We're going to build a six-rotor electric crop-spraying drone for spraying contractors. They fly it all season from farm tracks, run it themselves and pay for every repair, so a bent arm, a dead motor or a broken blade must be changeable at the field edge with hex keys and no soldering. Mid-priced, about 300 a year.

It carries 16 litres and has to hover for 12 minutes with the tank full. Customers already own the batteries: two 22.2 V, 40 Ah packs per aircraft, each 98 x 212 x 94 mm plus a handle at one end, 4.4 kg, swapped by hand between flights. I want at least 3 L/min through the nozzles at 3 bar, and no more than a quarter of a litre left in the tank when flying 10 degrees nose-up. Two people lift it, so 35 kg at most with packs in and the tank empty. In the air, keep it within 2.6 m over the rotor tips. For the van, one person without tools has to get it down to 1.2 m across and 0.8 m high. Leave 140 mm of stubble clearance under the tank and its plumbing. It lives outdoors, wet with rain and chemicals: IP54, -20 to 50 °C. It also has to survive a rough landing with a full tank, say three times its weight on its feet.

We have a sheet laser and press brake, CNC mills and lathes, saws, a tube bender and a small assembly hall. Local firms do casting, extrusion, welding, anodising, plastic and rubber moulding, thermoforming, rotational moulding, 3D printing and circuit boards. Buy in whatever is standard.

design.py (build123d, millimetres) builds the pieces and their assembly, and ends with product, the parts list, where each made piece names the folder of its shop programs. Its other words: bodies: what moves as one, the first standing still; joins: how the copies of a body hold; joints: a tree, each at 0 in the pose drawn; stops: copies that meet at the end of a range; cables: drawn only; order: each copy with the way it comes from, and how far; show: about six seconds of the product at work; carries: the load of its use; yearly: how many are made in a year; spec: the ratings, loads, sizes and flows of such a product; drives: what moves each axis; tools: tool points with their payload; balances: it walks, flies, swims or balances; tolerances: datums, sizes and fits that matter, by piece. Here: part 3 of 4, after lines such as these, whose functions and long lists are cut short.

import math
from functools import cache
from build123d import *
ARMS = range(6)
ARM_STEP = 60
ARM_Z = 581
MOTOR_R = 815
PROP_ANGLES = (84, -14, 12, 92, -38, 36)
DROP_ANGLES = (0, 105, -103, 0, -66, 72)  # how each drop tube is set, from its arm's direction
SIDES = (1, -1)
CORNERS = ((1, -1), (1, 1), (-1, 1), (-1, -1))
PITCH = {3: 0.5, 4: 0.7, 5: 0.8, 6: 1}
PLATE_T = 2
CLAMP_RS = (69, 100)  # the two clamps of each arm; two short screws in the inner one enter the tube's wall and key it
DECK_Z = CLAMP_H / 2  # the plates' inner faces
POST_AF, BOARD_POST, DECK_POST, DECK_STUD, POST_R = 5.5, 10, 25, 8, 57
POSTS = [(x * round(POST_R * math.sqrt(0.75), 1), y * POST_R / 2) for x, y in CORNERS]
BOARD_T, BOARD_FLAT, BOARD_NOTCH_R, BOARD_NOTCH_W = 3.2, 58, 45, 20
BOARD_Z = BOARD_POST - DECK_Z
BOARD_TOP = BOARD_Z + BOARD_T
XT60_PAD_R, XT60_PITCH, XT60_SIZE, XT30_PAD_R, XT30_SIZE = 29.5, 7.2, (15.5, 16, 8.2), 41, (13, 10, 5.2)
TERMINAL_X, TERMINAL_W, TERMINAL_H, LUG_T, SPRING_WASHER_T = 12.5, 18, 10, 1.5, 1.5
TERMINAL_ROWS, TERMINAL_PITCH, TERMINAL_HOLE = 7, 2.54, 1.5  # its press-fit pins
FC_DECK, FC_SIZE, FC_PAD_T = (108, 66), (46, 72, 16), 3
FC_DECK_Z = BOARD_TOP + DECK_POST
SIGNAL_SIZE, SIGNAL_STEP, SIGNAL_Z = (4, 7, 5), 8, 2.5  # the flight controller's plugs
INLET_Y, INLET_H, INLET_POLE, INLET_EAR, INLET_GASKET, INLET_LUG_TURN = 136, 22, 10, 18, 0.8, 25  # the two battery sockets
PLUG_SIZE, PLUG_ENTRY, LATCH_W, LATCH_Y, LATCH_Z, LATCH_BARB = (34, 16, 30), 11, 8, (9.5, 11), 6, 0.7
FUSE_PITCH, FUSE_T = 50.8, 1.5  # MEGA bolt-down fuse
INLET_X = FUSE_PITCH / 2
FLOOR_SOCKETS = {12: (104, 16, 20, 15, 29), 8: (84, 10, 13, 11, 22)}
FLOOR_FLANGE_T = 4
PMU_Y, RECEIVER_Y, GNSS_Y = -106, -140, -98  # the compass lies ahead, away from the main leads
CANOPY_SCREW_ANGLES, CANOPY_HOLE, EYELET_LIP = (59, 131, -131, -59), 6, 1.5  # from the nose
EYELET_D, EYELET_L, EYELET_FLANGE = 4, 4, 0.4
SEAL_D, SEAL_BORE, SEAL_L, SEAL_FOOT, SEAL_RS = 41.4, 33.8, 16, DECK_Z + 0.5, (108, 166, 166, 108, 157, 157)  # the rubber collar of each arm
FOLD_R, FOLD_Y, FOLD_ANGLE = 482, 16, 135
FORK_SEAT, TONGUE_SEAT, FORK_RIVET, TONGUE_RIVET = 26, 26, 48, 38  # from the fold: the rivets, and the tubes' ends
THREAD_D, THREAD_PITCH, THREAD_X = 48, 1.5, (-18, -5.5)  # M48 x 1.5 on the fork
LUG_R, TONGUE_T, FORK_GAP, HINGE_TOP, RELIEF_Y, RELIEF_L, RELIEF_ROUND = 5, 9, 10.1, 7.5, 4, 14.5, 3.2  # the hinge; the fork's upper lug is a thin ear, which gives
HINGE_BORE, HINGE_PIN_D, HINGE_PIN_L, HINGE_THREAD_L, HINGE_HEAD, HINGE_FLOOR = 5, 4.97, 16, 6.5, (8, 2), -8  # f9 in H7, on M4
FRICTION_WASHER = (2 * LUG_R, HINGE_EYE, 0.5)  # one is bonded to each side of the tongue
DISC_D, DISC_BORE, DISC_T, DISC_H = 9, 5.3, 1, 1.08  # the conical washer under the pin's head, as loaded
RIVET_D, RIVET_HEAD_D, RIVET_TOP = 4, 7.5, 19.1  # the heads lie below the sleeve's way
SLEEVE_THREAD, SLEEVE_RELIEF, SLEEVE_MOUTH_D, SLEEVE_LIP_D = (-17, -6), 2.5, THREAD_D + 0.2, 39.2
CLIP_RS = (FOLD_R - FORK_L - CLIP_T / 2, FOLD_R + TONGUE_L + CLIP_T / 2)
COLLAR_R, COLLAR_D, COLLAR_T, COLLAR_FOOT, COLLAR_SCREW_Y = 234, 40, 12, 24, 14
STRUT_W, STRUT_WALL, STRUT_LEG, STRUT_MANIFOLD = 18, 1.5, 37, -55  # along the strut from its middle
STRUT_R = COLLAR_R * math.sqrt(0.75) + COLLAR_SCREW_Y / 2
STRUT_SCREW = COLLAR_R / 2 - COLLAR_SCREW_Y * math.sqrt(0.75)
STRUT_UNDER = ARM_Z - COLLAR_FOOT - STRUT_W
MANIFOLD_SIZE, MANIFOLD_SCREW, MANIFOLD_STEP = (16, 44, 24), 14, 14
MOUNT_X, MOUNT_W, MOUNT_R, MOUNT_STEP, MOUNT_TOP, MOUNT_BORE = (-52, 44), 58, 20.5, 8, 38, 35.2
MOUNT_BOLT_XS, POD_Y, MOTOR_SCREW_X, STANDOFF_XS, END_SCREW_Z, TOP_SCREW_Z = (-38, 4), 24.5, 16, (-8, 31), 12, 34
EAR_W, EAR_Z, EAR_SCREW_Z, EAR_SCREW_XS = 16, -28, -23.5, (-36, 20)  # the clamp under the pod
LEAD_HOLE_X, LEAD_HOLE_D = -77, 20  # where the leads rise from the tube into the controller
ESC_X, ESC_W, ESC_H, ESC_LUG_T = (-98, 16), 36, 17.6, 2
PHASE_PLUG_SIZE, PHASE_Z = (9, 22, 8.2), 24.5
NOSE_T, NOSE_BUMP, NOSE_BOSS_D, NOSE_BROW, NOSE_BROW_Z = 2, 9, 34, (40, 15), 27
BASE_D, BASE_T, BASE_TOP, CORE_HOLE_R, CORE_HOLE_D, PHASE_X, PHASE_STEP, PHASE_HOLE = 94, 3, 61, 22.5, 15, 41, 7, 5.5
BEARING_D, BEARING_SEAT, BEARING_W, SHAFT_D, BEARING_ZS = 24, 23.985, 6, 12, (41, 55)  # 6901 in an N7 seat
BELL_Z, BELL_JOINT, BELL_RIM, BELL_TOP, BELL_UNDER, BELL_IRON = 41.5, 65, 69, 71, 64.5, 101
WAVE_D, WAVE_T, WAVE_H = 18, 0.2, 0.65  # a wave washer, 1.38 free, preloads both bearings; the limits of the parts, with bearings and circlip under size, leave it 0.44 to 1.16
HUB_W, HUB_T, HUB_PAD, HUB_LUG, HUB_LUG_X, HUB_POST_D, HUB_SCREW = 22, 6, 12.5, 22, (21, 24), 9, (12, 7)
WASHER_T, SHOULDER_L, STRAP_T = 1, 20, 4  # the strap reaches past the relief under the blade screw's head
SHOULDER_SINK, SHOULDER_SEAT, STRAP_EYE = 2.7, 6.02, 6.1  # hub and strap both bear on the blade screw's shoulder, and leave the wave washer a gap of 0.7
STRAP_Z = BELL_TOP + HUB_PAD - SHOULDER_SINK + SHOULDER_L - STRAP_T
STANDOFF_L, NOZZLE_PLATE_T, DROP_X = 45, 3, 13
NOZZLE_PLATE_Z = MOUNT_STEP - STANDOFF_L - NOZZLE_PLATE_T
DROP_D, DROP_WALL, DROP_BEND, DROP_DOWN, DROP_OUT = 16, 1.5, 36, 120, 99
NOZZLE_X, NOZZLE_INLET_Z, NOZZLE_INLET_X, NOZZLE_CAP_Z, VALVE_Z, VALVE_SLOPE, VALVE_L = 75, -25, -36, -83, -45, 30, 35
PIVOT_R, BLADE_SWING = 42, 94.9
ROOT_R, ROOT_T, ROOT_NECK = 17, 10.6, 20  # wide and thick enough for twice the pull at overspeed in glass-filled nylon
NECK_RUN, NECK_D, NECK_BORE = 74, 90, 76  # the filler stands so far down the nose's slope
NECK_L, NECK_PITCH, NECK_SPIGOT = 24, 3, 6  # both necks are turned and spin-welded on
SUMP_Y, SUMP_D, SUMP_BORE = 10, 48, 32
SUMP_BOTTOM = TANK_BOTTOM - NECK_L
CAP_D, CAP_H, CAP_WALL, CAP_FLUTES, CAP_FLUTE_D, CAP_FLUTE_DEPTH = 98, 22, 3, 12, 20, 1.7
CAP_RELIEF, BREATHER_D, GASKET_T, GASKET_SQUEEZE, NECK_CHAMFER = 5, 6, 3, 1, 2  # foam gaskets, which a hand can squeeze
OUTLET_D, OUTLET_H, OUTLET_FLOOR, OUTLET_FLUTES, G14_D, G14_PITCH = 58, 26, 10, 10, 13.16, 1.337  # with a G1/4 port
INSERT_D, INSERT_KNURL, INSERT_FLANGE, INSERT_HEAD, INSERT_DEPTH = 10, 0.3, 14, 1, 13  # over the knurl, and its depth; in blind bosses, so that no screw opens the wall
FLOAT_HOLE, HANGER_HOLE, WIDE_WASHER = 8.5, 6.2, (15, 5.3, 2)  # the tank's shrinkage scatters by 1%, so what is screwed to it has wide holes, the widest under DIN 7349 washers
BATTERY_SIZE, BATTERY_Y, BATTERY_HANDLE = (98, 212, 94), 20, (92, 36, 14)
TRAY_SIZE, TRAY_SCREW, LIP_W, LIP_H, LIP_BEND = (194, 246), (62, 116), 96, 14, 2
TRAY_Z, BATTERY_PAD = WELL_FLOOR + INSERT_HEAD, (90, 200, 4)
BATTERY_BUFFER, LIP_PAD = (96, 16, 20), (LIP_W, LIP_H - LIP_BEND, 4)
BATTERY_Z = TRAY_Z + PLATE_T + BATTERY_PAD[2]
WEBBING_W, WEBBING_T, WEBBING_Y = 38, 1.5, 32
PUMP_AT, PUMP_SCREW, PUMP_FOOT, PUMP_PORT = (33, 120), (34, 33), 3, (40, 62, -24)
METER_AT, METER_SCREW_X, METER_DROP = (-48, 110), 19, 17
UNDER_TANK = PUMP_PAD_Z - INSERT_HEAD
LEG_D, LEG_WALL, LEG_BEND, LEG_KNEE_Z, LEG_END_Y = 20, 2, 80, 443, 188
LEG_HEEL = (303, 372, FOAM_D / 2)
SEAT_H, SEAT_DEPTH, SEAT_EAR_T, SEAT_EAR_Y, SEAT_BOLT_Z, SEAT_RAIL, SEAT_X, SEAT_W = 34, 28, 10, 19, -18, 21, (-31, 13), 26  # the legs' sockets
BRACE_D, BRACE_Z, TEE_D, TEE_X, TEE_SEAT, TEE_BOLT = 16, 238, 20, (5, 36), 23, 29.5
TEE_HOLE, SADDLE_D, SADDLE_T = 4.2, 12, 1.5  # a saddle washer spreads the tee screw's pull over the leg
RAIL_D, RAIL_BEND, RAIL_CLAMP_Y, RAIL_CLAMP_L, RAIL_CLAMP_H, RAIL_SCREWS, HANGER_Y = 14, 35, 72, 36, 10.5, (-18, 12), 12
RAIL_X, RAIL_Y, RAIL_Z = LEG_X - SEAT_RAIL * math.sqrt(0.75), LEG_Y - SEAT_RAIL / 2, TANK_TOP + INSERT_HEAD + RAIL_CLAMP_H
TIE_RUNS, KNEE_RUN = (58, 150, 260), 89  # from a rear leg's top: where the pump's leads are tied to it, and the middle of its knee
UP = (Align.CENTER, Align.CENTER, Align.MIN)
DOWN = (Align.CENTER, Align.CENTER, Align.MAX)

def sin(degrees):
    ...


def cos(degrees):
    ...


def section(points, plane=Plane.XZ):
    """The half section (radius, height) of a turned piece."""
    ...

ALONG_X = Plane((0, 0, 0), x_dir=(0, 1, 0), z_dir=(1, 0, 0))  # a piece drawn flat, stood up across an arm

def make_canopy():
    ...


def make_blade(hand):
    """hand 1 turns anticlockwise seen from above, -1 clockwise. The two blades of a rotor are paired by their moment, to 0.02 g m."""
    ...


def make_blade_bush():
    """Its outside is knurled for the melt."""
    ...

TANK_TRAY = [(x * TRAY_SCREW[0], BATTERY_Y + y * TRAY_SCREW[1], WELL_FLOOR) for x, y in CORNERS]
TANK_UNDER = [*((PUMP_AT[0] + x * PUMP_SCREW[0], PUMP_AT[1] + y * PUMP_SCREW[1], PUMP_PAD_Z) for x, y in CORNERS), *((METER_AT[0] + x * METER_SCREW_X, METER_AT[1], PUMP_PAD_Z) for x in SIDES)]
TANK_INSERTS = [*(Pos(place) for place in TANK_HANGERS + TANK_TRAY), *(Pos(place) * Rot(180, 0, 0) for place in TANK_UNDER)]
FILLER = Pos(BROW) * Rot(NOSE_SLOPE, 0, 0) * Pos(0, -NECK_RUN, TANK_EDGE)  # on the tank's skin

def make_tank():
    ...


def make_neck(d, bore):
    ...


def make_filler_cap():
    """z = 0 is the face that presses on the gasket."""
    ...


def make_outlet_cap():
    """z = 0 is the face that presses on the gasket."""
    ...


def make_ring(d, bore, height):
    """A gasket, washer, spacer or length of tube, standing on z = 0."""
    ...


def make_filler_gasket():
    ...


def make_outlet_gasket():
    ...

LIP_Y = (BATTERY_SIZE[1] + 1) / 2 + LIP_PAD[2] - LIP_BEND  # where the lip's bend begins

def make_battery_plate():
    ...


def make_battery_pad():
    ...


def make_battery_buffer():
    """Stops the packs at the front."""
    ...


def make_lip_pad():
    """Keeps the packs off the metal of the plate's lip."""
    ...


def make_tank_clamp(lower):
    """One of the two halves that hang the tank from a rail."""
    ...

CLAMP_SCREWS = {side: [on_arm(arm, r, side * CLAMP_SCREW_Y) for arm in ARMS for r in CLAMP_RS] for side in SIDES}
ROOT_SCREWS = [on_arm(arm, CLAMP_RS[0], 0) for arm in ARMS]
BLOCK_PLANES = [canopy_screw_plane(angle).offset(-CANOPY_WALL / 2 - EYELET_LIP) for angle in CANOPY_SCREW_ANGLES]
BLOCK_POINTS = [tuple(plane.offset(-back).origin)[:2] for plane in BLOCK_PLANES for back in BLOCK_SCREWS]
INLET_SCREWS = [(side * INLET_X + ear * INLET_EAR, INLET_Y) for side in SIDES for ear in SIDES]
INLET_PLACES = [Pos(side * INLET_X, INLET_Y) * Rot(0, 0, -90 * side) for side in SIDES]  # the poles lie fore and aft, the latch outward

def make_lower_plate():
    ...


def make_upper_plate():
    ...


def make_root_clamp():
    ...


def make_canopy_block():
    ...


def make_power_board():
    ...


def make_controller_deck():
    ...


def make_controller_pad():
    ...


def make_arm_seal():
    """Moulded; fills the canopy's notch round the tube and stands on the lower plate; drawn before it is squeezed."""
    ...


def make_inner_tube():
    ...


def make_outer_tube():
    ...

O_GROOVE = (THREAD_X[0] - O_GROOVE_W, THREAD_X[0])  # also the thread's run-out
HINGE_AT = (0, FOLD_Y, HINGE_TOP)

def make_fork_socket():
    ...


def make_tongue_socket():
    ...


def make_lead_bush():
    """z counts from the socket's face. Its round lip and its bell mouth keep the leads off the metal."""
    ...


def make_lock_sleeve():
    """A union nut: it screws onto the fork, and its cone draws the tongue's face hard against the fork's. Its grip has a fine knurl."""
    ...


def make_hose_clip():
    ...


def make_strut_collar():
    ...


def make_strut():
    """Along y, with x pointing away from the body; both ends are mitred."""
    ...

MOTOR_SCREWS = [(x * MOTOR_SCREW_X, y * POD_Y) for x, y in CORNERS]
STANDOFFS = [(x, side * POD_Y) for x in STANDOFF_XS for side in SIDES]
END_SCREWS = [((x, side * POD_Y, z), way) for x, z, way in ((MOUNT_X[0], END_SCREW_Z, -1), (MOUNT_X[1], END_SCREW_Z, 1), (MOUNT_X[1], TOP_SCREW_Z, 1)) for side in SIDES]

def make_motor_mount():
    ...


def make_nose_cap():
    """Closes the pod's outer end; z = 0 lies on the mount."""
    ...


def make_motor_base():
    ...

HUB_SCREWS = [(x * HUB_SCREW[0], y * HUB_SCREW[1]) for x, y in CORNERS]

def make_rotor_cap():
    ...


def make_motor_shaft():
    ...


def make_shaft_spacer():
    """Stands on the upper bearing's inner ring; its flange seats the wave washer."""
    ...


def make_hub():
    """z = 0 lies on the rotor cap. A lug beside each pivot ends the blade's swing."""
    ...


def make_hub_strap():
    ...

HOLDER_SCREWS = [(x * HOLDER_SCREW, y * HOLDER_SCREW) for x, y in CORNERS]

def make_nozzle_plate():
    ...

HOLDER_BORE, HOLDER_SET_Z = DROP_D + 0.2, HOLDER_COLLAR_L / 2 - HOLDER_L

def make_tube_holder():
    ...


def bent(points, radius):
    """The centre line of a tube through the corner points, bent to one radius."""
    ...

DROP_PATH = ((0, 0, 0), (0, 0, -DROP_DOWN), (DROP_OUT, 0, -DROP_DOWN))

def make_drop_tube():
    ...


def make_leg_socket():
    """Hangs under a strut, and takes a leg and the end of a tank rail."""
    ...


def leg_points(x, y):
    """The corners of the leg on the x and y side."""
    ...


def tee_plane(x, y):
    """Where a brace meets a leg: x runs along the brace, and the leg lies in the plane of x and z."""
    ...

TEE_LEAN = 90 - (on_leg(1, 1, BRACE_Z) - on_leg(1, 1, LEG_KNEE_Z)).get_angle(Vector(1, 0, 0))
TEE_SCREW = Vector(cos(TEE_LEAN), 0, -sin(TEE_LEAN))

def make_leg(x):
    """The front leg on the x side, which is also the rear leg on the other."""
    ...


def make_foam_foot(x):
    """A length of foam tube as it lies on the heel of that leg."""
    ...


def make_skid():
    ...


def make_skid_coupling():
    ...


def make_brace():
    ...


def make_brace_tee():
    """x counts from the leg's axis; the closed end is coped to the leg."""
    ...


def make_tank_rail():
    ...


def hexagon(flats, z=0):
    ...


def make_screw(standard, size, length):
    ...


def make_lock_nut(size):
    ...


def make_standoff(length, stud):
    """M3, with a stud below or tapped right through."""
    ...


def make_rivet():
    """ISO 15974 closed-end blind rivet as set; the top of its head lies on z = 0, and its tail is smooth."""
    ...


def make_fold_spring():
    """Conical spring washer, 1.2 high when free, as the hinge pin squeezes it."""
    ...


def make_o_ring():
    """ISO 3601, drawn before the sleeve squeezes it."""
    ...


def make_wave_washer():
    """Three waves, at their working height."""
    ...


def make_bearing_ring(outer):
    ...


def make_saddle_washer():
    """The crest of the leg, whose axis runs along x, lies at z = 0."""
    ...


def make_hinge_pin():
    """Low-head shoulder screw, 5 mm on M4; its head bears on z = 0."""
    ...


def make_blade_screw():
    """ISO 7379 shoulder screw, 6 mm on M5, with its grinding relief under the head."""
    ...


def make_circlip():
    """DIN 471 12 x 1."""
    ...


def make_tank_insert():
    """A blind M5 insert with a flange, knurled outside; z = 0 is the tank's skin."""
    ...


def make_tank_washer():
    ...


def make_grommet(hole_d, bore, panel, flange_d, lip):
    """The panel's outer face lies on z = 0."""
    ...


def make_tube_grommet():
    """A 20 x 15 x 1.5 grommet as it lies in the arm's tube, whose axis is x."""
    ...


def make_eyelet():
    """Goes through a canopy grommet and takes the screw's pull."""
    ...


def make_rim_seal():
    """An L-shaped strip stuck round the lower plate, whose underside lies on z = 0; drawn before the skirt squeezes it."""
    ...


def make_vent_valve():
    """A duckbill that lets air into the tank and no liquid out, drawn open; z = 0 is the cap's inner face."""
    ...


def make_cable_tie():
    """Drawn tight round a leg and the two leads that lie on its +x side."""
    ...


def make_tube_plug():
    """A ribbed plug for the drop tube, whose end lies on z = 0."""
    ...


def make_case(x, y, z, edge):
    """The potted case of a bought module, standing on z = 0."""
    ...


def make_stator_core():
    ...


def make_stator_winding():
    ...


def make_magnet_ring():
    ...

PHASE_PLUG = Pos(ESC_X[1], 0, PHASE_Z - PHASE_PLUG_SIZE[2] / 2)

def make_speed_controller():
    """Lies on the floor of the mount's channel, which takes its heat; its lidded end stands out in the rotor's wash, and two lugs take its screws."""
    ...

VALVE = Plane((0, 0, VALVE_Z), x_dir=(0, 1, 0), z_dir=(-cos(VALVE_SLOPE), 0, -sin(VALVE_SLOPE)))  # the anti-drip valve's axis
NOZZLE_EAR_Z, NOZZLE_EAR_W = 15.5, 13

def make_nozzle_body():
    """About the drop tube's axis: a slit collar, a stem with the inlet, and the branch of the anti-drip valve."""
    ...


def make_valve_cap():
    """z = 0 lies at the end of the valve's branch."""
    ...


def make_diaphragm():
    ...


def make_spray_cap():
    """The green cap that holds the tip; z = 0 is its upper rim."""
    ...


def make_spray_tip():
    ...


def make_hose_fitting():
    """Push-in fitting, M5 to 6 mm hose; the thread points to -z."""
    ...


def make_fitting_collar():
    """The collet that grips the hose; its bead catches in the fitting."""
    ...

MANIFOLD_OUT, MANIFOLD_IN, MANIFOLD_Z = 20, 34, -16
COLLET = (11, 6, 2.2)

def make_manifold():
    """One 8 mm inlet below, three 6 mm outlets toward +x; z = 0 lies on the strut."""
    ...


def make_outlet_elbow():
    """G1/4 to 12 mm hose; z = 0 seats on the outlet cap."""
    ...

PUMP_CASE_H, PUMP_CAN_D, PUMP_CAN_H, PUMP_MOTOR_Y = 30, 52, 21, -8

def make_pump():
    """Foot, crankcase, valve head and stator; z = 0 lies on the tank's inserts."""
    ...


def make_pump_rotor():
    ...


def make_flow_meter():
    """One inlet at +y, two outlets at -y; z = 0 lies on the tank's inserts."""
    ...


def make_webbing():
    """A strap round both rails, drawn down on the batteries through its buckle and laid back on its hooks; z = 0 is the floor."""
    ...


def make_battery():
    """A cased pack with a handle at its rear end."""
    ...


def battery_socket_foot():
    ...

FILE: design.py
@cache
def make_battery_socket():
    """Open only below, for the plug and its latch; an ear on each side, and two screw terminals on top with a wall between them."""
    with BuildPart() as socket:
        extrude(battery_socket_foot(), amount=PLUG_ENTRY)
        with Locations((0, 0, PLUG_ENTRY)):
            Box(PLUG_SIZE[0] + 4, PLUG_SIZE[1] + 4, INLET_H - PLUG_ENTRY, align=UP)
            Box(LATCH_W + 5, LATCH_Y[1] + 3, 2, align=(Align.CENTER, Align.MIN, Align.MIN))
        with Locations((0, 0, LATCH_Z)):
            Box(LATCH_W + 1, LATCH_Y[1] + 1, PLUG_ENTRY - LATCH_Z, align=(Align.CENTER, Align.MIN, Align.MIN), mode=Mode.SUBTRACT)
        with Locations((0, 0, INLET_H)):
            Box(2, PLUG_SIZE[1] + 4, 6, align=UP)
            with GridLocations(2 * INLET_POLE, 0, 2, 1):
                Cylinder(3, TERMINAL_H, align=DOWN, mode=Mode.SUBTRACT)
    return socket.part


@cache
def make_socket_gasket():
    """1 thick, drawn squeezed."""
    with BuildPart() as gasket:
        extrude(battery_socket_foot(), amount=INLET_GASKET)
    return gasket.part


@cache
def make_battery_plug():
    """Its latch keys it, clicks into the socket, and lets go when a thumb presses it; z = 0 is the socket's mouth."""
    (inner, outer), end = LATCH_Y, PLUG_ENTRY - PLUG_SIZE[2]
    with BuildPart() as plug:
        with Locations(Pos(0, 0, PLUG_ENTRY) * Rot(180, 0, 0)):
            add(make_case(*PLUG_SIZE, 1))
        with BuildSketch(Plane.YZ):
            Polygon((0, end + 2), (outer, end + 2), (outer, LATCH_Z), (outer + LATCH_BARB, LATCH_Z), (outer - 0.5, LATCH_Z + 4), (inner, LATCH_Z + 4), (inner, end + 5), (0, end + 5), align=None)
        extrude(amount=LATCH_W / 2, both=True)
    return plug.part


@cache
def make_main_fuse():
    """MEGA fuse, 68 x 19 x 11; its tabs lie on z = 0."""
    with BuildPart() as fuse:
        with BuildSketch():
            RectangleRounded(FUSE_PITCH + 17, 16, 3)
            with GridLocations(FUSE_PITCH, 0, 2, 1):
                Circle(3.3, mode=Mode.SUBTRACT)
        extrude(amount=FUSE_T)
        with Locations((0, 0, FUSE_T / 2)):
            Box(29, 19, 11)
    return fuse.part


@cache
def make_floor_socket(size):
    """Its flange seals on the plate's underside at z = 0; the plug screws in from below."""
    _, d, flange, inside, _ = FLOOR_SOCKETS[size]
    with BuildPart() as socket:
        revolve(section([(0, inside), (d / 2, inside), (d / 2, 0), (flange / 2, 0), (flange / 2, -FLOOR_FLANGE_T), (size / 2, -FLOOR_FLANGE_T), (size / 2, FLOOR_FLANGE_T + 1), (0, FLOOR_FLANGE_T + 1)]), Axis.Z)
    return socket.part


@cache
def make_floor_nut(size):
    d = FLOOR_SOCKETS[size][1]
    with BuildPart() as nut:
        extrude(hexagon(d + 3), amount=3)
        Hole(d / 2)
    return nut.part


def floor_plug_drop(size):
    """From the plate down to the axis of the plug's arm."""
    return FLOOR_FLANGE_T + 1.5 * size


@cache
def make_floor_plug(size):
    """Angled, with its coupling ring; its lead leaves along x."""
    _, _, flange, _, arm = FLOOR_SOCKETS[size]
    r = flange / 2 - 1.5
    with BuildPart() as plug:
        with Locations((0, 0, -FLOOR_FLANGE_T)):
            Cylinder(size / 2, 2 * FLOOR_FLANGE_T, align=UP)
            Cylinder(flange / 2, size / 2, align=DOWN)
            Cylinder(r, 1.5 * size + r, align=DOWN)
        with Locations((arm / 2, 0, -floor_plug_drop(size))):
            Cylinder(r - 1, arm, rotation=(0, 90, 0))
    return plug.part


# The flight controller's sockets: one for each arm; power module, satellite antenna and receiver in front; pump and flow meter behind
FC_PORTS = [Pos(x, y, SIGNAL_Z) * Rot(0, 0, turn) for x, y, turn in (
    (FC_SIZE[0] / 2, 0, 0), *((k * SIGNAL_STEP, FC_SIZE[1] / 2, 90) for k in (2, -2)), (-FC_SIZE[0] / 2, 0, 180),
    *((k * SIGNAL_STEP, -FC_SIZE[1] / 2, -90) for k in (-2, 2, -1, 0, 1)), *((k * SIGNAL_STEP, FC_SIZE[1] / 2, 90) for k in (0.5, -0.5)))]


@cache
def make_flight_controller():
    with BuildPart() as controller:
        add(make_case(*FC_SIZE, 1.5))
        with Locations(*FC_PORTS):
            add(make_plug(*SIGNAL_SIZE, False), mode=Mode.SUBTRACT)
    return controller.part


@cache
def make_plug(length, width, height, socket):
    """A plug or its board socket, along x from 0; the keyed nose of the plug goes 7 into the socket."""
    with BuildPart() as plug:
        with BuildSketch(Plane.YZ) as face:
            Rectangle(width, height, align=(Align.CENTER, Align.MIN))
            chamfer(face.vertices().group_by(Axis.X)[0], height / 4)
        extrude(amount=length)
        with BuildSketch(Plane.YZ.offset(length if socket else 0)) as nose:
            with Locations((0, 1)):
                Rectangle(width - 2, height - 2, align=(Align.CENTER, Align.MIN))
            chamfer(nose.vertices().group_by(Axis.X)[0], height / 4)
        extrude(amount=-7, mode=Mode.SUBTRACT if socket else Mode.ADD)
    return plug.part


@cache
def make_terminal():
    with BuildPart() as terminal:
        Box(TERMINAL_W, TERMINAL_W, TERMINAL_H, align=UP)
        with Locations((0, 0, 1)):
            Cylinder(3, TERMINAL_H, align=UP, mode=Mode.SUBTRACT)
        with BuildSketch(), GridLocations(TERMINAL_PITCH, TERMINAL_PITCH, TERMINAL_ROWS, TERMINAL_ROWS):
            Rectangle(1.1, 1.1)
        extrude(amount=-BOARD_T)
    return terminal.part


LUG_REACH, LUG_BARREL_R = 24, 4.3


@cache
def make_cable_lug():
    with BuildPart() as lug:
        with BuildSketch():
            Circle(6.5)
            Rectangle(8, 11, align=(Align.CENTER, Align.MIN))
            Circle(3.2, mode=Mode.SUBTRACT)
        extrude(amount=LUG_T)
        with Locations((0, (LUG_REACH + 10) / 2, LUG_BARREL_R)):
            Cylinder(LUG_BARREL_R - 0.1, LUG_REACH - 10, rotation=(90, 0, 0))
    return lug.part


@cache
def make_receiver():
    """Its two whips stand up past the upper plate, under the plastic canopy."""
    with BuildPart() as receiver:
        add(make_case(46, 24, 13, 1))
        for side in SIDES:
            with Locations(Plane((side * 15, 0, 11), z_dir=(side * 2, 1, 3.3))):
                Cylinder(1.5, 56, align=UP)
    return receiver.part


@cache
def make_antenna():
    with BuildPart() as antenna:
        Cylinder(25, 14, align=UP)
        fillet(antenna.edges().group_by(Axis.Z)[-1], 6)
    return antenna.part


# ================================================================ where everything lies
def at(point, z=(0, 0, 1), x=None):
    """A place whose z (a screw's head) points that way."""
    return Location(Plane(point, x_dir=x, z_dir=z))


def each(frames, *places):
    return [frame * place for frame in frames for place in places]


def flat(points, z, way=1):
    return [at((x, y, z), (0, 0, way), (1, 0, 0)) for x, y in points]


HERE = Pos(0, 0, 0)
BODY = Pos(0, 0, ARM_Z)
ARM = [BODY * Rot(0, 0, ARM_STEP * k) for k in ARMS]
FOLD = each(ARM, Pos(FOLD_R, 0, 0))
POD = each(ARM, Pos(MOTOR_R, 0, 0))

ROTOR = [POD[k] * Rot(0, 0, PROP_ANGLES[k] - ARM_STEP * k) for k in ARMS]
PIVOT = each(ROTOR, *(Rot(0, 0, turn) * Pos(PIVOT_R, 0, BELL_TOP + HUB_PAD) for turn in (0, 180)))
BLADE = each(PIVOT, Pos(0, 0, WASHER_T + ROOT_T / 2))
HOLDER = each(POD, Pos(DROP_X, 0, NOZZLE_PLATE_Z))
DROP = [HOLDER[k] * Rot(0, 0, DROP_ANGLES[k]) for k in ARMS]
NOZZLE = each(DROP, Pos(NOZZLE_X, 0, -DROP_DOWN))
VALVE_END = each(NOZZLE, Location(VALVE.offset(VALVE_L)))
FITTING = each(NOZZLE, at((NOZZLE_INLET_X, 0, NOZZLE_INLET_Z), (-1, 0, 0), (0, 1, 0)))
ACROSS = Location(ALONG_X)
CORNER = [Pos(0, 0, STRUT_UNDER) * Rot(0, 0, math.degrees(math.atan2(y * sin(ARM_STEP / 2), x * cos(ARM_STEP / 2)))) * Pos(STRUT_R, 0, 0) for x, y in CORNERS]
HANDS = [x * y for x, y in CORNERS]  # struts of one hand are those of the other, turned over
STRUT = [frame * Pos(0, 0, STRUT_W / 2) * Rot(90 - 90 * hand, 0, 0) for frame, hand in zip(CORNER, HANDS)]
SEAT = [frame * Pos(0, hand * STRUT_LEG, 0) for frame, hand in zip(CORNER, HANDS)]
MANIFOLD = [CORNER[k] * Pos(0, HANDS[k] * STRUT_MANIFOLD, 0) for k in (0, 3)]
TEE = [Location(tee_plane(x, y)) for x, y in CORNERS]
BRACES = [Location(Plane((0, plane.origin.Y, BRACE_Z), x_dir=(1, 0, 0), z_dir=plane.z_dir)) for plane in (tee_plane(-1, -1), tee_plane(-1, 1))]
ROUND = (HERE, Rot(0, 0, 180))
BLOCK = [BODY * Location(plane) for plane in BLOCK_PLANES]
MOUTH = FILLER * Pos(0, 0, NECK_L)
BATTERY = [Pos(side * (BATTERY_SIZE[0] / 2 + 0.5), BATTERY_Y, BATTERY_Z) for side in SIDES]
OUTLET = Pos(0, SUMP_Y, SUMP_BOTTOM - GASKET_T)
PUMP = Pos(*PUMP_AT, UNDER_TANK)
METER = Pos(*METER_AT, UNDER_TANK)
XT60 = each(ARM, Pos(XT60_PAD_R + 2.5, 0, BOARD_TOP))
XT30 = [BODY * Rot(0, 0, 90 * side) * Pos(XT30_PAD_R + 2, 0, BOARD_TOP) for side in SIDES]
TERMINAL = [BODY * Pos(side * TERMINAL_X, 0, BOARD_TOP) for side in SIDES]
INLET = [BODY * Pos(0, 0, INLET_GASKET - DECK_Z) * place for place in INLET_PLACES]
INLET_TOP = INLET_GASKET + INLET_H - DECK_Z
FUSE = BODY * Pos(0, INLET_Y + INLET_POLE, INLET_TOP)
LUG = [*each(TERMINAL, Pos(0, 0, TERMINAL_H)), *(BODY * Pos(side * INLET_X, INLET_Y - INLET_POLE, INLET_TOP) * Rot(0, 0, 180 - side * INLET_LUG_TURN) for side in SIDES)]
POLE = [*each(LUG, Pos(0, 0, LUG_T)), *(FUSE * Pos(side * FUSE_PITCH / 2, 0, FUSE_T) for side in SIDES)]
FLOOR = {size: BODY * Pos(0, y, -DECK_Z - PLATE_T) for size, (y, *_) in FLOOR_SOCKETS.items()}
RIVET = each(ARM, *(at((r, side * RIVET_TOP, 0), (0, side, 0)) for r in (COLLAR_R, FOLD_R - FORK_RIVET, FOLD_R + TONGUE_RIVET) for side in SIDES))
SADDLE = each(TEE, at(TEE_SCREW * (-LEG_D / 2), -TEE_SCREW, (sin(TEE_LEAN), 0, cos(TEE_LEAN))))
FC_Z = FC_DECK_Z + PLATE_T + FC_PAD_T
SIGNAL = each([BODY * Pos(0, 0, FC_Z)], *FC_PORTS)
HANGER = [Pos(x * RAIL_X, y * RAIL_CLAMP_Y, RAIL_Z) * Rot(0, 0, 90 - 90 * x) for x, y in CORNERS]


def down_leg(run):
    """A place on the right rear leg: z runs down it, and x points to the tank."""
    path = bent(leg_points(1, 1), LEG_BEND)
    down = path % (run / path.length)
    return Location(Plane(path @ (run / path.length), x_dir=Vector(-1, 0, 0) + down * down.X, z_dir=down))


TIE = [down_leg(run) for run in TIE_RUNS]
TANK_WASHER = [*flat([p[:2] for p in TANK_TRAY], TRAY_Z + PLATE_T), *flat([p[:2] for p in TANK_UNDER], UNDER_TANK - PUMP_FOOT, -1)]

# name: standard, size, length, places
SCREWS = {
    "Clamp screw with thread lock": ("ISO4762", 4, 10, each([BODY], *flat(CLAMP_SCREWS[1] + CLAMP_SCREWS[-1], -DECK_Z - PLATE_T, -1), *flat(CLAMP_SCREWS[-1], DECK_Z + PLATE_T))),
    "Pinch screw with thread lock": ("ISO4762", 4, 25, each([BODY], *flat(CLAMP_SCREWS[1], DECK_Z + PLATE_T))),
    "Root screw with thread lock": ("ISO4762", 4, 10, each([BODY], *flat(ROOT_SCREWS, DECK_Z + PLATE_T), *flat(ROOT_SCREWS, -DECK_Z - PLATE_T, -1))),
    "Body screw with thread lock": ("ISO7380", 3, 8, each([BODY], *flat(BLOCK_POINTS + INLET_SCREWS, -DECK_Z - PLATE_T, -1))),
    "Post screw with thread lock": ("ISO7380", 3, 6, each([BODY], *flat(POSTS, -DECK_Z - PLATE_T, -1), *flat(POSTS, FC_DECK_Z + PLATE_T))),
    "Canopy screw": ("ISO7380", 3, 10, each(BLOCK, Pos(0, 0, EYELET_L + EYELET_FLANGE))),
    "Terminal screw": ("ISO7380", 6, 10, each(POLE, Pos(0, 0, SPRING_WASHER_T))),
    "Pod bolt": ("ISO4762", 4, 50, each(POD, *(at((x, -MOUNT_R, 0), (0, -1, 0)) for x in MOUNT_BOLT_XS))),
    "Pod pinch screw with thread lock": ("ISO4762", 4, 16, each(POD, *(at((x, -EAR_W / 2, EAR_SCREW_Z), (0, -1, 0)) for x in EAR_SCREW_XS))),
    "Pod screw with thread lock": ("ISO7380", 3, 8, each(POD, *(at(place, (way, 0, 0)) * Pos(0, 0, NOSE_T if way > 0 else ESC_LUG_T) for place, way in END_SCREWS))),
    "Motor screw with thread lock": ("ISO4762", 4, 40, each(POD, *flat(MOTOR_SCREWS, MOUNT_STEP, -1))),
    "Hub screw with thread lock": ("ISO4762", 3, 12, each(ROTOR, *flat(HUB_SCREWS, BELL_TOP + HUB_T))),
    "Strap screw with thread lock": ("ISO7380", 4, 10, each(ROTOR, Pos(0, 0, STRAP_Z + STRAP_T))),
    "Plate screw with thread lock": ("ISO7380", 3, 8, each(POD, *flat(STANDOFFS, NOZZLE_PLATE_Z, -1))),
    "Holder screw with thread lock": ("ISO7380", 3, 8, each(HOLDER, *flat(HOLDER_SCREWS, NOZZLE_PLATE_T))),
    "Drop tube screw with thread lock": ("ISO4762", 4, 6, each(HOLDER, at((0, DROP_D / 2 + 6, HOLDER_SET_Z), (0, 1, 0)))),
    "Nozzle screw": ("ISO7380", 4, 12, each(NOZZLE, at((0, NOZZLE_EAR_W / 2, NOZZLE_EAR_Z), (0, 1, 0)))),
    "Strut screw with thread lock": ("ISO4762", 4, 25, [*each(CORNER, *flat([(0, side * STRUT_SCREW) for side in SIDES], 0, -1)), *each(SEAT, *flat([(0, side * SEAT_EAR_Y) for side in SIDES], STRUT_W)),
                                       *each(MANIFOLD, *flat([(0, side * MANIFOLD_SCREW) for side in SIDES], STRUT_W))]),
    "Leg bolt": ("ISO4762", 4, 50, each(SEAT, at((SEAT_X[1], 0, SEAT_BOLT_Z), (1, 0, 0)))),
    "Tee screw with thread lock": ("ISO7380", 4, 30, each(SADDLE, Pos(0, 0, SADDLE_T))),
    "Brace bolt": ("ISO7380", 3, 25, [frame * at((TEE_BOLT, hand * TEE_D / 2, 0), (0, hand, 0)) for frame, hand in zip(TEE, HANDS)]),
    "Hanger screw with thread lock": ("ISO4762", 5, 30, each(HANGER, *(Pos(RAIL_SCREWS[0], side * HANGER_Y, RAIL_CLAMP_H) for side in SIDES))),
    "Rail screw with thread lock": ("ISO4762", 5, 20, each(HANGER, Pos(RAIL_SCREWS[1], 0, RAIL_CLAMP_H))),
    "Tank screw with thread lock": ("ISO7380", 5, 12, each(TANK_WASHER, Pos(0, 0, WIDE_WASHER[2]))),
}


def screws(name):
    *kind, places = SCREWS[name]
    return [place * make_screw(*kind) for place in places]


def nuts(name, grip):
    """A lock nut on each of these bolts."""
    _, size, _, places = SCREWS[name]
    return [place * at((0, 0, -grip), (0, 0, -1)) * make_lock_nut(size) for place in places]


def copies(piece, places):
    return [place * piece for place in places]


if __name__ == "__main__":
    assembly = Compound(children=[
        BODY * Pos(0, 0, -DECK_Z - PLATE_T) * make_lower_plate(),  # Lower plate-1
        BODY * Pos(0, 0, -DECK_Z - PLATE_T) * make_rim_seal(),  # Rim seal-1
        BODY * Pos(0, 0, DECK_Z) * make_upper_plate(),  # Upper plate-1
        *copies(make_root_clamp(), [ARM[k] * Pos(r, 0, 0) * ACROSS for k in ARMS for r in CLAMP_RS]),  # Root clamp
        BODY * make_canopy(),  # Canopy-1
        *copies(make_canopy_block(), BLOCK),  # Canopy block
        *copies(make_grommet(CANOPY_HOLE, EYELET_D, 1.5, 9, EYELET_LIP), each(BLOCK, Pos(0, 0, EYELET_LIP + 1.5))),  # Canopy grommet
        *copies(make_eyelet(), BLOCK),  # Canopy eyelet
        FLOOR[12] * make_floor_socket(12),  # Pump socket-1
        FLOOR[12] * Pos(0, 0, PLATE_T) * make_floor_nut(12),  # Pump socket nut-1
        FLOOR[12] * make_floor_plug(12),  # Pump plug-1
        FLOOR[8] * make_floor_socket(8),  # Meter socket-1
        FLOOR[8] * Pos(0, 0, PLATE_T) * make_floor_nut(8),  # Meter socket nut-1
        FLOOR[8] * make_floor_plug(8),  # Meter plug-1
        *copies(make_standoff(BOARD_POST, 0), each([BODY], *flat(POSTS, -DECK_Z))),  # Board post
        BODY * Pos(0, 0, BOARD_Z) * make_power_board(),  # Power board-1
        *copies(make_plug(*XT60_SIZE, True), XT60),  # Motor socket
        *copies(make_plug(9, *XT60_SIZE[1:], False), each(XT60, Pos(XT60_SIZE[0], 0, 0))),  # Motor plug
        *copies(make_plug(*XT30_SIZE, True), XT30),  # Auxiliary socket
        *copies(make_plug(7, *XT30_SIZE[1:], False), each(XT30, Pos(XT30_SIZE[0], 0, 0))),  # Auxiliary plug
        *copies(make_terminal(), TERMINAL),  # Power terminal
        *copies(make_cable_lug(), LUG),  # Cable lug
        *copies(make_ring(14, 6.4, SPRING_WASHER_T), POLE),  # Terminal spring washer
        *copies(make_standoff(DECK_POST, DECK_STUD), each([BODY], *flat(POSTS, BOARD_TOP))),  # Deck post
        BODY * Pos(0, 0, FC_DECK_Z) * make_controller_deck(),  # Controller deck-1
        BODY * Pos(0, 0, FC_DECK_Z + PLATE_T) * make_controller_pad(),  # Controller pad-1
        BODY * Pos(0, 0, FC_Z) * make_flight_controller(),  # Flight controller-1
        *copies(make_plug(*SIGNAL_SIZE, False), SIGNAL),  # Signal plug
        BODY * Pos(0, PMU_Y, -DECK_Z) * make_case(44, 28, 14, 1),  # Power module-1
        BODY * Pos(0, RECEIVER_Y, -DECK_Z) * make_receiver(),  # Receiver-1
        BODY * Pos(0, GNSS_Y, DECK_Z + PLATE_T) * make_antenna(),  # Satellite antenna-1
        *copies(make_battery_socket(), INLET),  # Battery socket
        *copies(make_socket_gasket(), each(INLET, Pos(0, 0, -INLET_GASKET))),  # Socket gasket
        FUSE * make_main_fuse(),  # Main fuse-1
        *copies(make_battery_plug(), INLET),  # Battery plug
        *copies(make_inner_tube(), ARM),  # Inner tube
        *copies(make_arm_seal(), [ARM[k] * Pos(SEAL_RS[k], 0, 0) * ACROSS for k in ARMS]),  # Arm seal
        *copies(make_strut_collar(), each(ARM, Pos(COLLAR_R, 0, 0) * ACROSS)),  # Strut collar
        *copies(make_hose_clip(), each(ARM, *(Pos(r, 0, 0) * ACROSS for r in CLIP_RS))),  # Hose clip
        *copies(make_rivet(), RIVET),  # Arm rivet
        *copies(make_fork_socket(), FOLD),  # Fork socket
        *copies(make_hinge_pin(), each(FOLD, Pos(HINGE_AT) * Pos(0, 0, DISC_H))),  # Hinge pin
        *copies(make_fold_spring(), each(FOLD, Pos(HINGE_AT))),  # Fold spring
        *copies(make_ring(*FRICTION_WASHER), each(FOLD, *(at((0, FOLD_Y, side * TONGUE_T / 2), (0, 0, side)) for side in SIDES))),  # Friction washer
        *copies(make_lead_bush(), each(FOLD, *(at((0, 0, 0), (side, 0, 0)) for side in (-1, 1)))),  # Lead bush
        *copies(make_o_ring(), each(FOLD, Pos(sum(O_GROOVE) / 2, 0, 0) * ACROSS)),  # Lock O-ring
        *copies(make_tongue_socket(), FOLD),  # Tongue socket
        *copies(make_lock_sleeve(), FOLD),  # Lock sleeve
        *copies(make_outer_tube(), ARM),  # Outer tube
        *copies(make_tube_grommet(), each(POD, Pos(LEAD_HOLE_X, 0, 0))),  # Tube grommet
        *copies(make_motor_mount(), POD),  # Motor mount
        *copies(make_speed_controller(), POD),  # Speed controller
        *copies(make_plug(*PHASE_PLUG_SIZE, False), each(POD, PHASE_PLUG)),  # Phase plug
        *copies(make_nose_cap(), each(POD, Pos(MOUNT_X[1], 0, 0) * ACROSS)),  # Nose cap
        *copies(make_motor_base(), POD),  # Motor base
        *copies(make_stator_core(), POD),  # Motor stator
        *copies(make_stator_winding(), POD),  # Motor winding
        *copies(make_bearing_ring(True), each(POD, *(Pos(0, 0, z) for z in BEARING_ZS))),  # Bearing outer ring
        *copies(make_bearing_ring(False), each(POD, *(Pos(0, 0, z) for z in BEARING_ZS))),  # Bearing inner ring
        *copies(make_motor_shaft(), ROTOR),  # Motor shaft
        *copies(make_shaft_spacer(), each(ROTOR, Pos(0, 0, BASE_TOP))),  # Shaft spacer
        *copies(make_wave_washer(), each(ROTOR, Pos(0, 0, BELL_UNDER - WAVE_H))),  # Bearing wave washer
        *copies(make_circlip(), each(ROTOR, Pos(0, 0, BEARING_ZS[0] - 1))),  # Circlip
        *copies(make_rotor_cap(), ROTOR),  # Rotor cap
        *copies(make_magnet_ring(), ROTOR),  # Motor rotor
        *copies(make_hub(), each(ROTOR, Pos(0, 0, BELL_TOP))),  # Propeller hub
        *copies(make_hub_strap(), each(ROTOR, Pos(0, 0, STRAP_Z))),  # Hub strap
        *copies(make_blade_screw(), each(PIVOT, Pos(0, 0, -SHOULDER_SINK))),  # Blade screw with thread lock
        *copies(make_ring(12, 6.4, WASHER_T), each(PIVOT, HERE, Pos(0, 0, WASHER_T + ROOT_T))),  # Blade washer
        *copies(make_ring(12, 6.4, 0.5), each(PIVOT, Pos(0, 0, 2 * WASHER_T + ROOT_T))),  # Blade wave washer
        *copies(make_blade_bush(), each(PIVOT, Pos(0, 0, WASHER_T))),  # Blade bush
        *copies(make_blade(1), [place for k, place in enumerate(BLADE) if k // 2 % 2 == 0]),  # Propeller blade CCW
        *copies(make_blade(-1), [place for k, place in enumerate(BLADE) if k // 2 % 2 == 1]),  # Propeller blade CW
        *copies(make_standoff(STANDOFF_L, 6), each(POD, *flat(STANDOFFS, MOUNT_STEP, -1))),  # Pod standoff
        *copies(make_nozzle_plate(), each(POD, Pos(0, 0, NOZZLE_PLATE_Z))),  # Nozzle plate
        *copies(make_tube_holder(), HOLDER),  # Tube holder
        *copies(make_drop_tube(), DROP),  # Drop tube
        *copies(make_tube_plug(), each(DROP, at(DROP_PATH[-1], (1, 0, 0)))),  # Tube plug
        *copies(make_nozzle_body(), NOZZLE),  # Nozzle body
        *copies(make_valve_cap(), VALVE_END),  # Valve cap
        *copies(make_diaphragm(), VALVE_END),  # Valve diaphragm
        *copies(make_ring(6, 4.8, 10.3), each(VALVE_END, Pos(0, 0, 2.7))),  # Valve spring
        *copies(make_spray_cap(), each(NOZZLE, Pos(0, 0, NOZZLE_CAP_Z))),  # Spray cap
        *copies(make_spray_tip(), each(NOZZLE, Pos(0, 0, NOZZLE_CAP_Z))),  # Spray tip
        *copies(make_hose_fitting(), FITTING),  # Hose fitting
        *copies(make_fitting_collar(), FITTING),  # Fitting collar
        *copies(make_strut(), STRUT),  # Strut
        *copies(make_leg_socket(), SEAT),  # Leg socket
        *copies(make_manifold(), MANIFOLD),  # Manifold
        *copies(make_ring(*COLLET), each(MANIFOLD, *(at((MANIFOLD_OUT, k * MANIFOLD_STEP, MANIFOLD_Z), (1, 0, 0)) for k in (-1, 0, 1)))),  # Manifold collet
        *copies(make_leg(1), ROUND),  # Leg A
        *copies(make_leg(-1), ROUND),  # Leg B
        *copies(make_foam_foot(1), ROUND),  # Foam foot A
        *copies(make_foam_foot(-1), ROUND),  # Foam foot B
        *copies(make_skid_coupling(), [at((x * LEG_HEEL[0], y * LEG_END_Y, LEG_HEEL[2]), (0, y, 0)) for x, y in CORNERS]),  # Skid coupling
        *copies(make_skid(), [Pos(x * LEG_HEEL[0], 0, LEG_HEEL[2]) * Rot(0, 0, 90) for x in SIDES]),  # Skid
        *copies(make_brace_tee(), TEE),  # Brace tee
        *copies(make_saddle_washer(), SADDLE),  # Saddle washer
        *copies(make_cable_tie(), TIE),  # Cable tie
        *copies(make_brace(), BRACES),  # Brace
        *copies(make_tank_rail(), ROUND),  # Tank rail
        *copies(make_tank_clamp(True), each(HANGER, Rot(90, 0, 0))),  # Tank clamp
        *copies(make_tank_clamp(False), each(HANGER, Rot(-90, 0, 0))),  # Tank clamp cap
        HERE * make_tank(),  # Tank-1
        *copies(make_tank_insert(), TANK_INSERTS),  # Tank insert
        *copies(make_tank_washer(), TANK_WASHER),  # Tank washer
        MOUTH * make_neck(NECK_D, NECK_BORE),  # Filler neck-1
        at((0, SUMP_Y, SUMP_BOTTOM), (0, 0, -1)) * make_neck(SUMP_D, SUMP_BORE),  # Outlet neck-1
        MOUTH * make_filler_gasket(),  # Filler gasket-1
        MOUTH * Pos(0, 0, GASKET_T - GASKET_SQUEEZE) * make_filler_cap(),  # Filler cap-1
        MOUTH * Pos(0, 0, GASKET_T - GASKET_SQUEEZE) * make_vent_valve(),  # Vent valve-1
        OUTLET * make_outlet_gasket(),  # Outlet gasket-1
        OUTLET * Pos(0, 0, GASKET_SQUEEZE) * make_outlet_cap(),  # Outlet cap-1
        OUTLET * Pos(0, 0, GASKET_SQUEEZE - OUTLET_FLOOR) * make_outlet_elbow(),  # Outlet elbow-1
        PUMP * make_pump(),  # Pump-1
        PUMP * Pos(0, PUMP_MOTOR_Y, -PUMP_CASE_H) * make_pump_rotor(),  # Pump rotor-1
        METER * make_flow_meter(),  # Flow meter-1
        Pos(0, BATTERY_Y, TRAY_Z) * make_battery_plate(),  # Battery plate-1
        *copies(make_battery_pad(), each(BATTERY, Pos(0, 0, -BATTERY_PAD[2]))),  # Battery pad
        Pos(0, BATTERY_Y - (BATTERY_SIZE[1] + BATTERY_BUFFER[1] + 1) / 2, TRAY_Z + PLATE_T) * make_battery_buffer(),  # Battery buffer-1
        Pos(0, BATTERY_Y + LIP_Y + LIP_BEND, TRAY_Z + PLATE_T + LIP_H - LIP_PAD[1] / 2) * Rot(90, 0, 0) * make_lip_pad(),  # Lip pad-1
        *copies(make_battery(), BATTERY),  # Battery
        *copies(make_webbing(), [Pos(0, side * WEBBING_Y, 0) for side in SIDES]),  # Battery strap
        *screws("Clamp screw with thread lock"),  # Clamp screw with thread lock
        *screws("Pinch screw with thread lock"),  # Pinch screw with thread lock
        *screws("Root screw with thread lock"),  # Root screw with thread lock
        *screws("Body screw with thread lock"),  # Body screw with thread lock
        *screws("Post screw with thread lock"),  # Post screw with thread lock
        *screws("Canopy screw"),  # Canopy screw
        *screws("Terminal screw"),  # Terminal screw
        *screws("Pod bolt"),  # Pod bolt
        *nuts("Pod bolt", 2 * MOUNT_R),  # Pod nut
        *screws("Pod pinch screw with thread lock"),  # Pod pinch screw with thread lock
        *screws("Pod screw with thread lock"),  # Pod screw with thread lock
        *screws("Motor screw with thread lock"),  # Motor screw with thread lock
        *screws("Hub screw with thread lock"),  # Hub screw with thread lock
        *screws("Strap screw with thread lock"),  # Strap screw with thread lock
        *screws("Plate screw with thread lock"),  # Plate screw with thread lock
        *screws("Holder screw with thread lock"),  # Holder screw with thread lock
        *screws("Drop tube screw with thread lock"),  # Drop tube screw with thread lock
        *screws("Nozzle screw"),  # Nozzle screw
        *screws("Strut screw with thread lock"),  # Strut screw with thread lock
        *screws("Leg bolt"),  # Leg bolt
        *nuts("Leg bolt", SEAT_X[1] - SEAT_X[0]),  # Leg nut
        *screws("Tee screw with thread lock"),  # Tee screw with thread lock
        *screws("Brace bolt"),  # Brace bolt
        *nuts("Brace bolt", TEE_D),  # Brace nut
        *screws("Hanger screw with thread lock"),  # Hanger screw with thread lock
        *screws("Rail screw with thread lock"),  # Rail screw with thread lock
        *screws("Tank screw with thread lock"),  # Tank screw with thread lock
    ])


# ================================================================ the product
ALU, ANODISED, BLACK, STEEL = "aluminium 6061-T6", "#1b1b1d anodised", "#161618 plastic", "stainless steel"
NATURAL = "#e9e9e6 plastic"


def made(name, material=ALU, finish=ANODISED, **more):
    return {name: {"folder": name.lower().replace(" ", "_"), "material": material, "finish": finish, **more}}


def bought(name, sold_as, finish, material, grams, **more):
    return {name: {"bought": sold_as, "finish": finish, "material": material, "grams": grams, **more}}


def thread(male, d, start, end, pitch=None):
    return {"male": male, "d": d, "pitch": pitch or PITCH[d], "from": list(start), "to": list(end)}


MOTOR_KIT = "brushless outrunner motor 9616, 110 KV, 48 V 80 A, frameless stator (bore 68 H7) and magnet ring (bore 101 H6), sensorless"
NOZZLE_UNIT = "anti-drip spray nozzle for 16 mm boom, diaphragm check valve 0.7 bar, flat fan tip 110-015"
FITTING_UNIT = "push-in fitting M5, 6 mm hose, straight, 10 bar"
MANIFOLD_UNIT = "push-in manifold, 8 mm hose to 3 x 6 mm, 10 bar, with two M4 inserts"
INLET_UNIT = "two-pole anti-spark panel socket 180 A, 400 A for 10 s, keyed, sealed by a flange gasket, with M6 screw terminals"
FLOOR_UNITS = {12: ("Pump", "M12 A, 5 pins", "60 V, 4 A, IP67", 18), 8: ("Meter", "M8 A, 3 pins", "60 V, 3 A, IP67", 7)}
PUMP_UNIT = "brushless motor 48 V 60 W with controller and diaphragm pump head, 5 L/min, 3.5 bar, IP67"
PIECES = {
    **made("Lower plate"), **made("Upper plate"), **made("Controller deck"), **made("Battery plate", "aluminium 5052-H32"),
    **made("Root clamp"), **made("Canopy block"), **made("Canopy", "ASA", "#ec1420 plastic"), **made("Power board", "FR4", "black"),

    **made("Controller pad", "foam", "grey foam"), **made("Battery pad", "foam", "grey foam"), **made("Battery buffer", "foam", "grey foam"), **made("Lip pad", "foam", "grey foam"),
    **made("Arm seal", "rubber EPDM", "black rubber"),
    **made("Inner tube"), **made("Outer tube"), **made("Strut collar"), **made("Hose clip", "PA6-GF30", BLACK),
    **made("Fork socket", threads=[thread(True, THREAD_D, (THREAD_X[1], 0, 0), (THREAD_X[0], 0, 0), THREAD_PITCH)]), **made("Tongue socket", "aluminium 7075-T6"),
    **made("Lead bush", "acetal (POM)", BLACK),
    **made("Lock sleeve", threads=[thread(False, THREAD_D, *((x, 0, 0) for x in SLEEVE_THREAD), THREAD_PITCH)]),
    **made("Motor mount", "aluminium 6063-T6"), **made("Nose cap", "PA6-GF30", BLACK),
    **made("Motor base"), **made("Rotor cap"), **made("Motor shaft", "stainless steel 303", STEEL), **made("Shaft spacer", "stainless steel 303", STEEL),
    **made("Propeller hub"), **made("Hub strap"), **made("Blade bush", "brass C360", "brass"),
    **made("Propeller blade CCW", "PA6-GF30", "#3a3b3d plastic"), **made("Propeller blade CW", "PA6-GF30", "#3a3b3d plastic"),
    **made("Nozzle plate"), **made("Tube holder"), **made("Drop tube", "aluminium 6061-T4"),
    **made("Strut", "aluminium 6063-T6"), **made("Leg socket"), **made("Leg A"), **made("Leg B"), **made("Skid coupling"), **made("Skid"), **made("Brace tee"), **made("Brace"),
    **made("Tank rail", "aluminium 6061-T4"), **made("Tank clamp", "aluminium 6063-T6"),
    **made("Tank clamp cap", "aluminium 6063-T6"), **made("Tank", "HDPE", NATURAL),  # tank and necks are of a UV-stabilised grade
    **made("Filler neck", "HDPE", NATURAL, threads=[thread(True, NECK_D, (0, 0, 0), (0, 0, -NECK_L), NECK_PITCH)]),
    **made("Outlet neck", "HDPE", NATURAL, threads=[thread(True, SUMP_D, (0, 0, 0), (0, 0, -NECK_L), NECK_PITCH)]),
    **made("Filler cap", "acetal (POM)", BLACK, threads=[thread(False, NECK_D, (0, 0, CAP_WALL - CAP_H), (0, 0, -CAP_RELIEF), NECK_PITCH)]),
    **made("Outlet cap", "acetal (POM)", "white plastic", threads=[thread(False, SUMP_D, (0, 0, OUTLET_H - OUTLET_FLOOR), (0, 0, CAP_RELIEF), NECK_PITCH)]),
    **made("Filler gasket", "foam", "white foam"), **made("Outlet gasket", "foam", "white foam"),  # closed-cell polyethylene
    **{name: {"bought": f"{standard} M{size}x{length}", "finish": STEEL} for name, (standard, size, length, _) in SCREWS.items()},
    **{name: {"bought": f"ISO10511 M{size}", "finish": STEEL} for name, size in (("Pod nut", 4), ("Leg nut", 4), ("Brace nut", 3))},
    **bought("Hinge pin", "low-head shoulder screw 5 f9 x 16, M4 x 6.5, head 8 x 2, A4-70, with thread lock", STEEL, "stainless steel 316", 3.7,
             threads=[thread(True, 4, (0, 0, -HINGE_PIN_L - 1.2), (0, 0, -HINGE_PIN_L - HINGE_THREAD_L))]),
    **bought("Friction washer", "friction washer 10 x 5.3 x 0.5, phenolic laminate, ground to 0.02", "#5a3a22 plastic", "phenolic laminate", 0.04),
    **bought("Blade washer", "plastic washer M6, 6.4 x 12 x 1, thin, nylon", BLACK, "pa66", 0.09),
    "Blade wave washer": {"bought": "DIN137 M6", "finish": STEEL},
    "Lock O-ring": {"bought": "ORING 45x2", "material": "rubber FKM"},
    "Bearing outer ring": {"bought": "BEARING 6901"}, "Bearing inner ring": {"bought": "BEARING 6901"},  # sealed on both sides and with C3 clearance
    **bought("Arm rivet", "closed-end blind rivet ISO 15974, 4 x 9.5, countersunk, aluminium, grip 3.2 to 4.8", "aluminium", "aluminium", 0.6, set=True),
    **bought("Fold spring", "conical spring washer 9 x 5.3 x 1, 1.2 free, 2200 N at 1.08, stainless", STEEL, "stainless spring steel 301", 0.3),
    **bought("Bearing wave washer", "wave spring washer for a 12 mm shaft, 18 x 12.2 x 0.2, 25 N", STEEL, "stainless spring steel 301", 0.2),
    **bought("Saddle washer", "saddle washer M4 for 20 mm tube, aluminium", ANODISED, "aluminium", 0.5),
    **bought("Circlip", "shaft circlip DIN 471 12 x 1, groove 11.5 x 1.1, stainless", STEEL, "stainless spring steel 301", 0.5),
    **bought("Terminal spring washer", "conical spring washer DIN 6796 M6, stainless", STEEL, "stainless spring steel 301", 1.4),
    **bought("Blade screw with thread lock", "shoulder screw 6 x 20, M5, ISO 7379, 12.9, zinc flake", "zinc steel", "alloy steel 12.9", 8.2, threads=[thread(True, 5, (0, 0, -2.4), (0, 0, -9.5))]),
    **bought("Board post", "hexagon standoff M3 x 10, female-female, brass", "brass", "brass", 1.7, threads=[thread(False, 3, (0, 0, 0), (0, 0, BOARD_POST))]),
    **{name: {"bought": f"male-female hexagon standoff M3 x {length} + {stud}, aluminium", "finish": ANODISED, "material": "aluminium", "grams": round(0.07 * length, 1),
              "threads": [thread(True, 3, (0, 0, 0), (0, 0, -stud)), thread(False, 3, (0, 0, length), (0, 0, length - stud))]}
       for name, length, stud in (("Deck post", DECK_POST, DECK_STUD), ("Pod standoff", STANDOFF_L, 6))},
    **bought("Tank insert", "blind heat-set insert M5 with a flange, 14 long, 10 over its diamond knurl, for a 9.6 hole, brass", "brass", "brass", 8, threads=[thread(False, 5, (0, 0, INSERT_HEAD), (0, 0, 2 - INSERT_DEPTH))]),
    **bought("Tank washer", "thick washer DIN 7349 M5, stainless", STEEL, "stainless steel", 2.4),
    **bought("Tube plug", "tube end plug or cap, plug for tube dia. 16 x 1-2", BLACK, "polyethylene", 1),
    **bought("Canopy grommet", "rubber grommet for a 6 mm hole, 6 x 4, 1.5 mm panel", "black rubber", "rubber EPDM", 0.3),
    **bought("Canopy eyelet", "flanged eyelet 3.1 x 4 x 4 for a damping grommet, nickel-plated brass", "nickel", "brass", 0.3),
    **bought("Tube grommet", "rubber grommet 20 x 15 x 1.5, curved by the tube that it sits in", "black rubber", "rubber EPDM", 1.9),
    **bought("Rim seal", "self-adhesive closed-cell EPDM foam strip, L-profile 8.5 x 5, 1 m", "#1b1b1d foam", "foam", 6),
    **bought("Vent valve", "snap-in duckbill vent valve for a 6 mm hole, FKM, opens at 3 mbar", "black rubber", "rubber FKM", 0.3),
    **bought("Cable tie", "cable tie 3.6 x 140, UV-stabilised nylon, 180 N", BLACK, "PA6", 0.7, flexible=True),
    **bought("Motor stator", MOTOR_KIT, "grey steel", "electrical steel", 235), **bought("Motor winding", MOTOR_KIT, "copper", "copper", 125),
    **bought("Motor rotor", MOTOR_KIT, ANODISED, "steel", 156),
    **bought("Speed controller", "brushless speed controller 80 A, 48 V, field-oriented, supply current limited to 60 A, potted, IP67", ANODISED, "aluminium", 110),
    **bought("Flight controller", "agricultural flight controller 5 V 2 W with inertial sensors and barometer", "#8d9094 paint", "aluminium", 87),
    **bought("Power module", "power module 48 V to 5 V 3 A, with fuse and voltage sensor", BLACK, "ABS", 41),
    **bought("Receiver", "radio receiver 2.4 and 5.8 GHz, 5 V, two antennas", BLACK, "ABS", 25),
    **bought("Satellite antenna", "GNSS receiver and compass, four systems, 5 V", BLACK, "ABS", 45),
    **bought("Motor socket", "XT60PW-F board socket 60 A", "#f2b40a plastic", "PA6", 4), **bought("Motor plug", "XT60 cable plug 60 A", "#f2b40a plastic", "PA6", 4),
    **bought("Auxiliary socket", "XT30PW-F board socket 15 A", "#f2b40a plastic", "PA6", 1.5), **bought("Auxiliary plug", "XT30 cable plug 15 A", "#f2b40a plastic", "PA6", 1.5),
    **bought("Phase plug", "three-pole motor plug 80 A, keyed, 4.5 mm gold contacts, with a moulded seal", BLACK, "PA6", 7),
    **bought("Signal plug", "latching signal plug, 1.25 mm pitch, keyed", "white plastic", "PA6", 0.2),
    **{name: piece for size, (user, kind, rating, grams) in FLOOR_UNITS.items() for d, inside in [FLOOR_SOCKETS[size][1:4:2]] for name, piece in {
        **bought(f"{user} socket", f"circular connector {kind}, panel, front mount, {rating}", "nickel", "brass", grams,
                 threads=[thread(True, d, (0, 0, inside), (0, 0, 0), 1), thread(False, size, (0, 0, -FLOOR_FLANGE_T), (0, 0, FLOOR_FLANGE_T + 1), 1)]),
        **bought(f"{user} socket nut", f"circular connector {kind}, panel, front mount, {rating}", "nickel", "brass", grams / 5, threads=[thread(False, d, (0, 0, 0), (0, 0, 3), 1)]),
        **bought(f"{user} plug", f"circular cable plug {kind}, angled, {rating}", BLACK, "TPU", grams, threads=[thread(True, size, (0, 0, FLOOR_FLANGE_T), (0, 0, -FLOOR_FLANGE_T), 1)])}.items()},
    **bought("Power terminal", "press-fit power element M6, 18 x 18, 49 pins of 10 A", "tin", "brass", 28, threads=[thread(False, 6, (0, 0, TERMINAL_H), (0, 0, 1))]),
    **bought("Cable lug", "tubular cable lug 16 mm2, M6, insulated", "tin", "copper", 7),
    **bought("Battery socket", INLET_UNIT, "#f2b40a plastic", "PA6", 38,
             threads=[*(thread(False, 3, (0, side * INLET_EAR, 0), (0, side * INLET_EAR, PLUG_ENTRY)) for side in SIDES),
                      *(thread(False, 6, (side * INLET_POLE, 0, INLET_H), (side * INLET_POLE, 0, INLET_H - TERMINAL_H)) for side in SIDES)]),
    **bought("Socket gasket", INLET_UNIT, "black rubber", "rubber EPDM", 0.6),
    **bought("Battery plug", "two-pole battery plug 180 A, 400 A for 10 s, keyed, with a thumb latch", "#f2b40a plastic", "PA6", 32),
    **bought("Main fuse", "MEGA bolt-down fuse 500 A 70 V, M6", BLACK, "copper", 14),
    **bought("Battery", "lithium polymer battery pack 6S 22.2 V 40 Ah with handle, protection board and thermistor", "#f0f0ee plastic", "PVC", 4400),
    **bought("Battery strap", "hook-and-loop webbing strap 38 x 900 with a buckle", "black fabric", "fabric", 32, flexible=True),
    **bought("Nozzle body", NOZZLE_UNIT, BLACK, "PP", 28, threads=[thread(False, 4, (0, -0.75, NOZZLE_EAR_Z), (0, -NOZZLE_EAR_W / 2, NOZZLE_EAR_Z)),
                                                                  thread(False, 5, (NOZZLE_INLET_X, 0, NOZZLE_INLET_Z), (NOZZLE_INLET_X + 6, 0, NOZZLE_INLET_Z)),
                                                                  thread(True, 19, VALVE.offset(VALVE_L).origin, VALVE.offset(VALVE_L - 8).origin, 1.5),
                                                                  thread(True, 15, (0, 0, NOZZLE_CAP_Z - 8), (0, 0, NOZZLE_CAP_Z), 1.5)]),
    **bought("Valve cap", NOZZLE_UNIT, BLACK, "PP", 5, threads=[thread(False, 19, (0, 0, -8), (0, 0, 2), 1.5)]), **bought("Valve diaphragm", NOZZLE_UNIT, "black rubber", "rubber FKM", 0.8),
    **bought("Valve spring", NOZZLE_UNIT, STEEL, "stainless steel", 0.4), **bought("Spray cap", NOZZLE_UNIT, "#12a34f plastic", "PP", 4, threads=[thread(False, 15, (0, 0, 0), (0, 0, -10), 1.5)]),
    **bought("Spray tip", NOZZLE_UNIT, "#12a34f plastic", "acetal", 1),
    **bought("Hose fitting", FITTING_UNIT, "nickel", "brass", 6, threads=[thread(True, 5, (0, 0, 0), (0, 0, -4))]), **bought("Fitting collar", FITTING_UNIT, "#2a35c8 plastic", "acetal", 0.3),
    **bought("Manifold collet", MANIFOLD_UNIT, "#2a35c8 plastic", "acetal", 0.3),
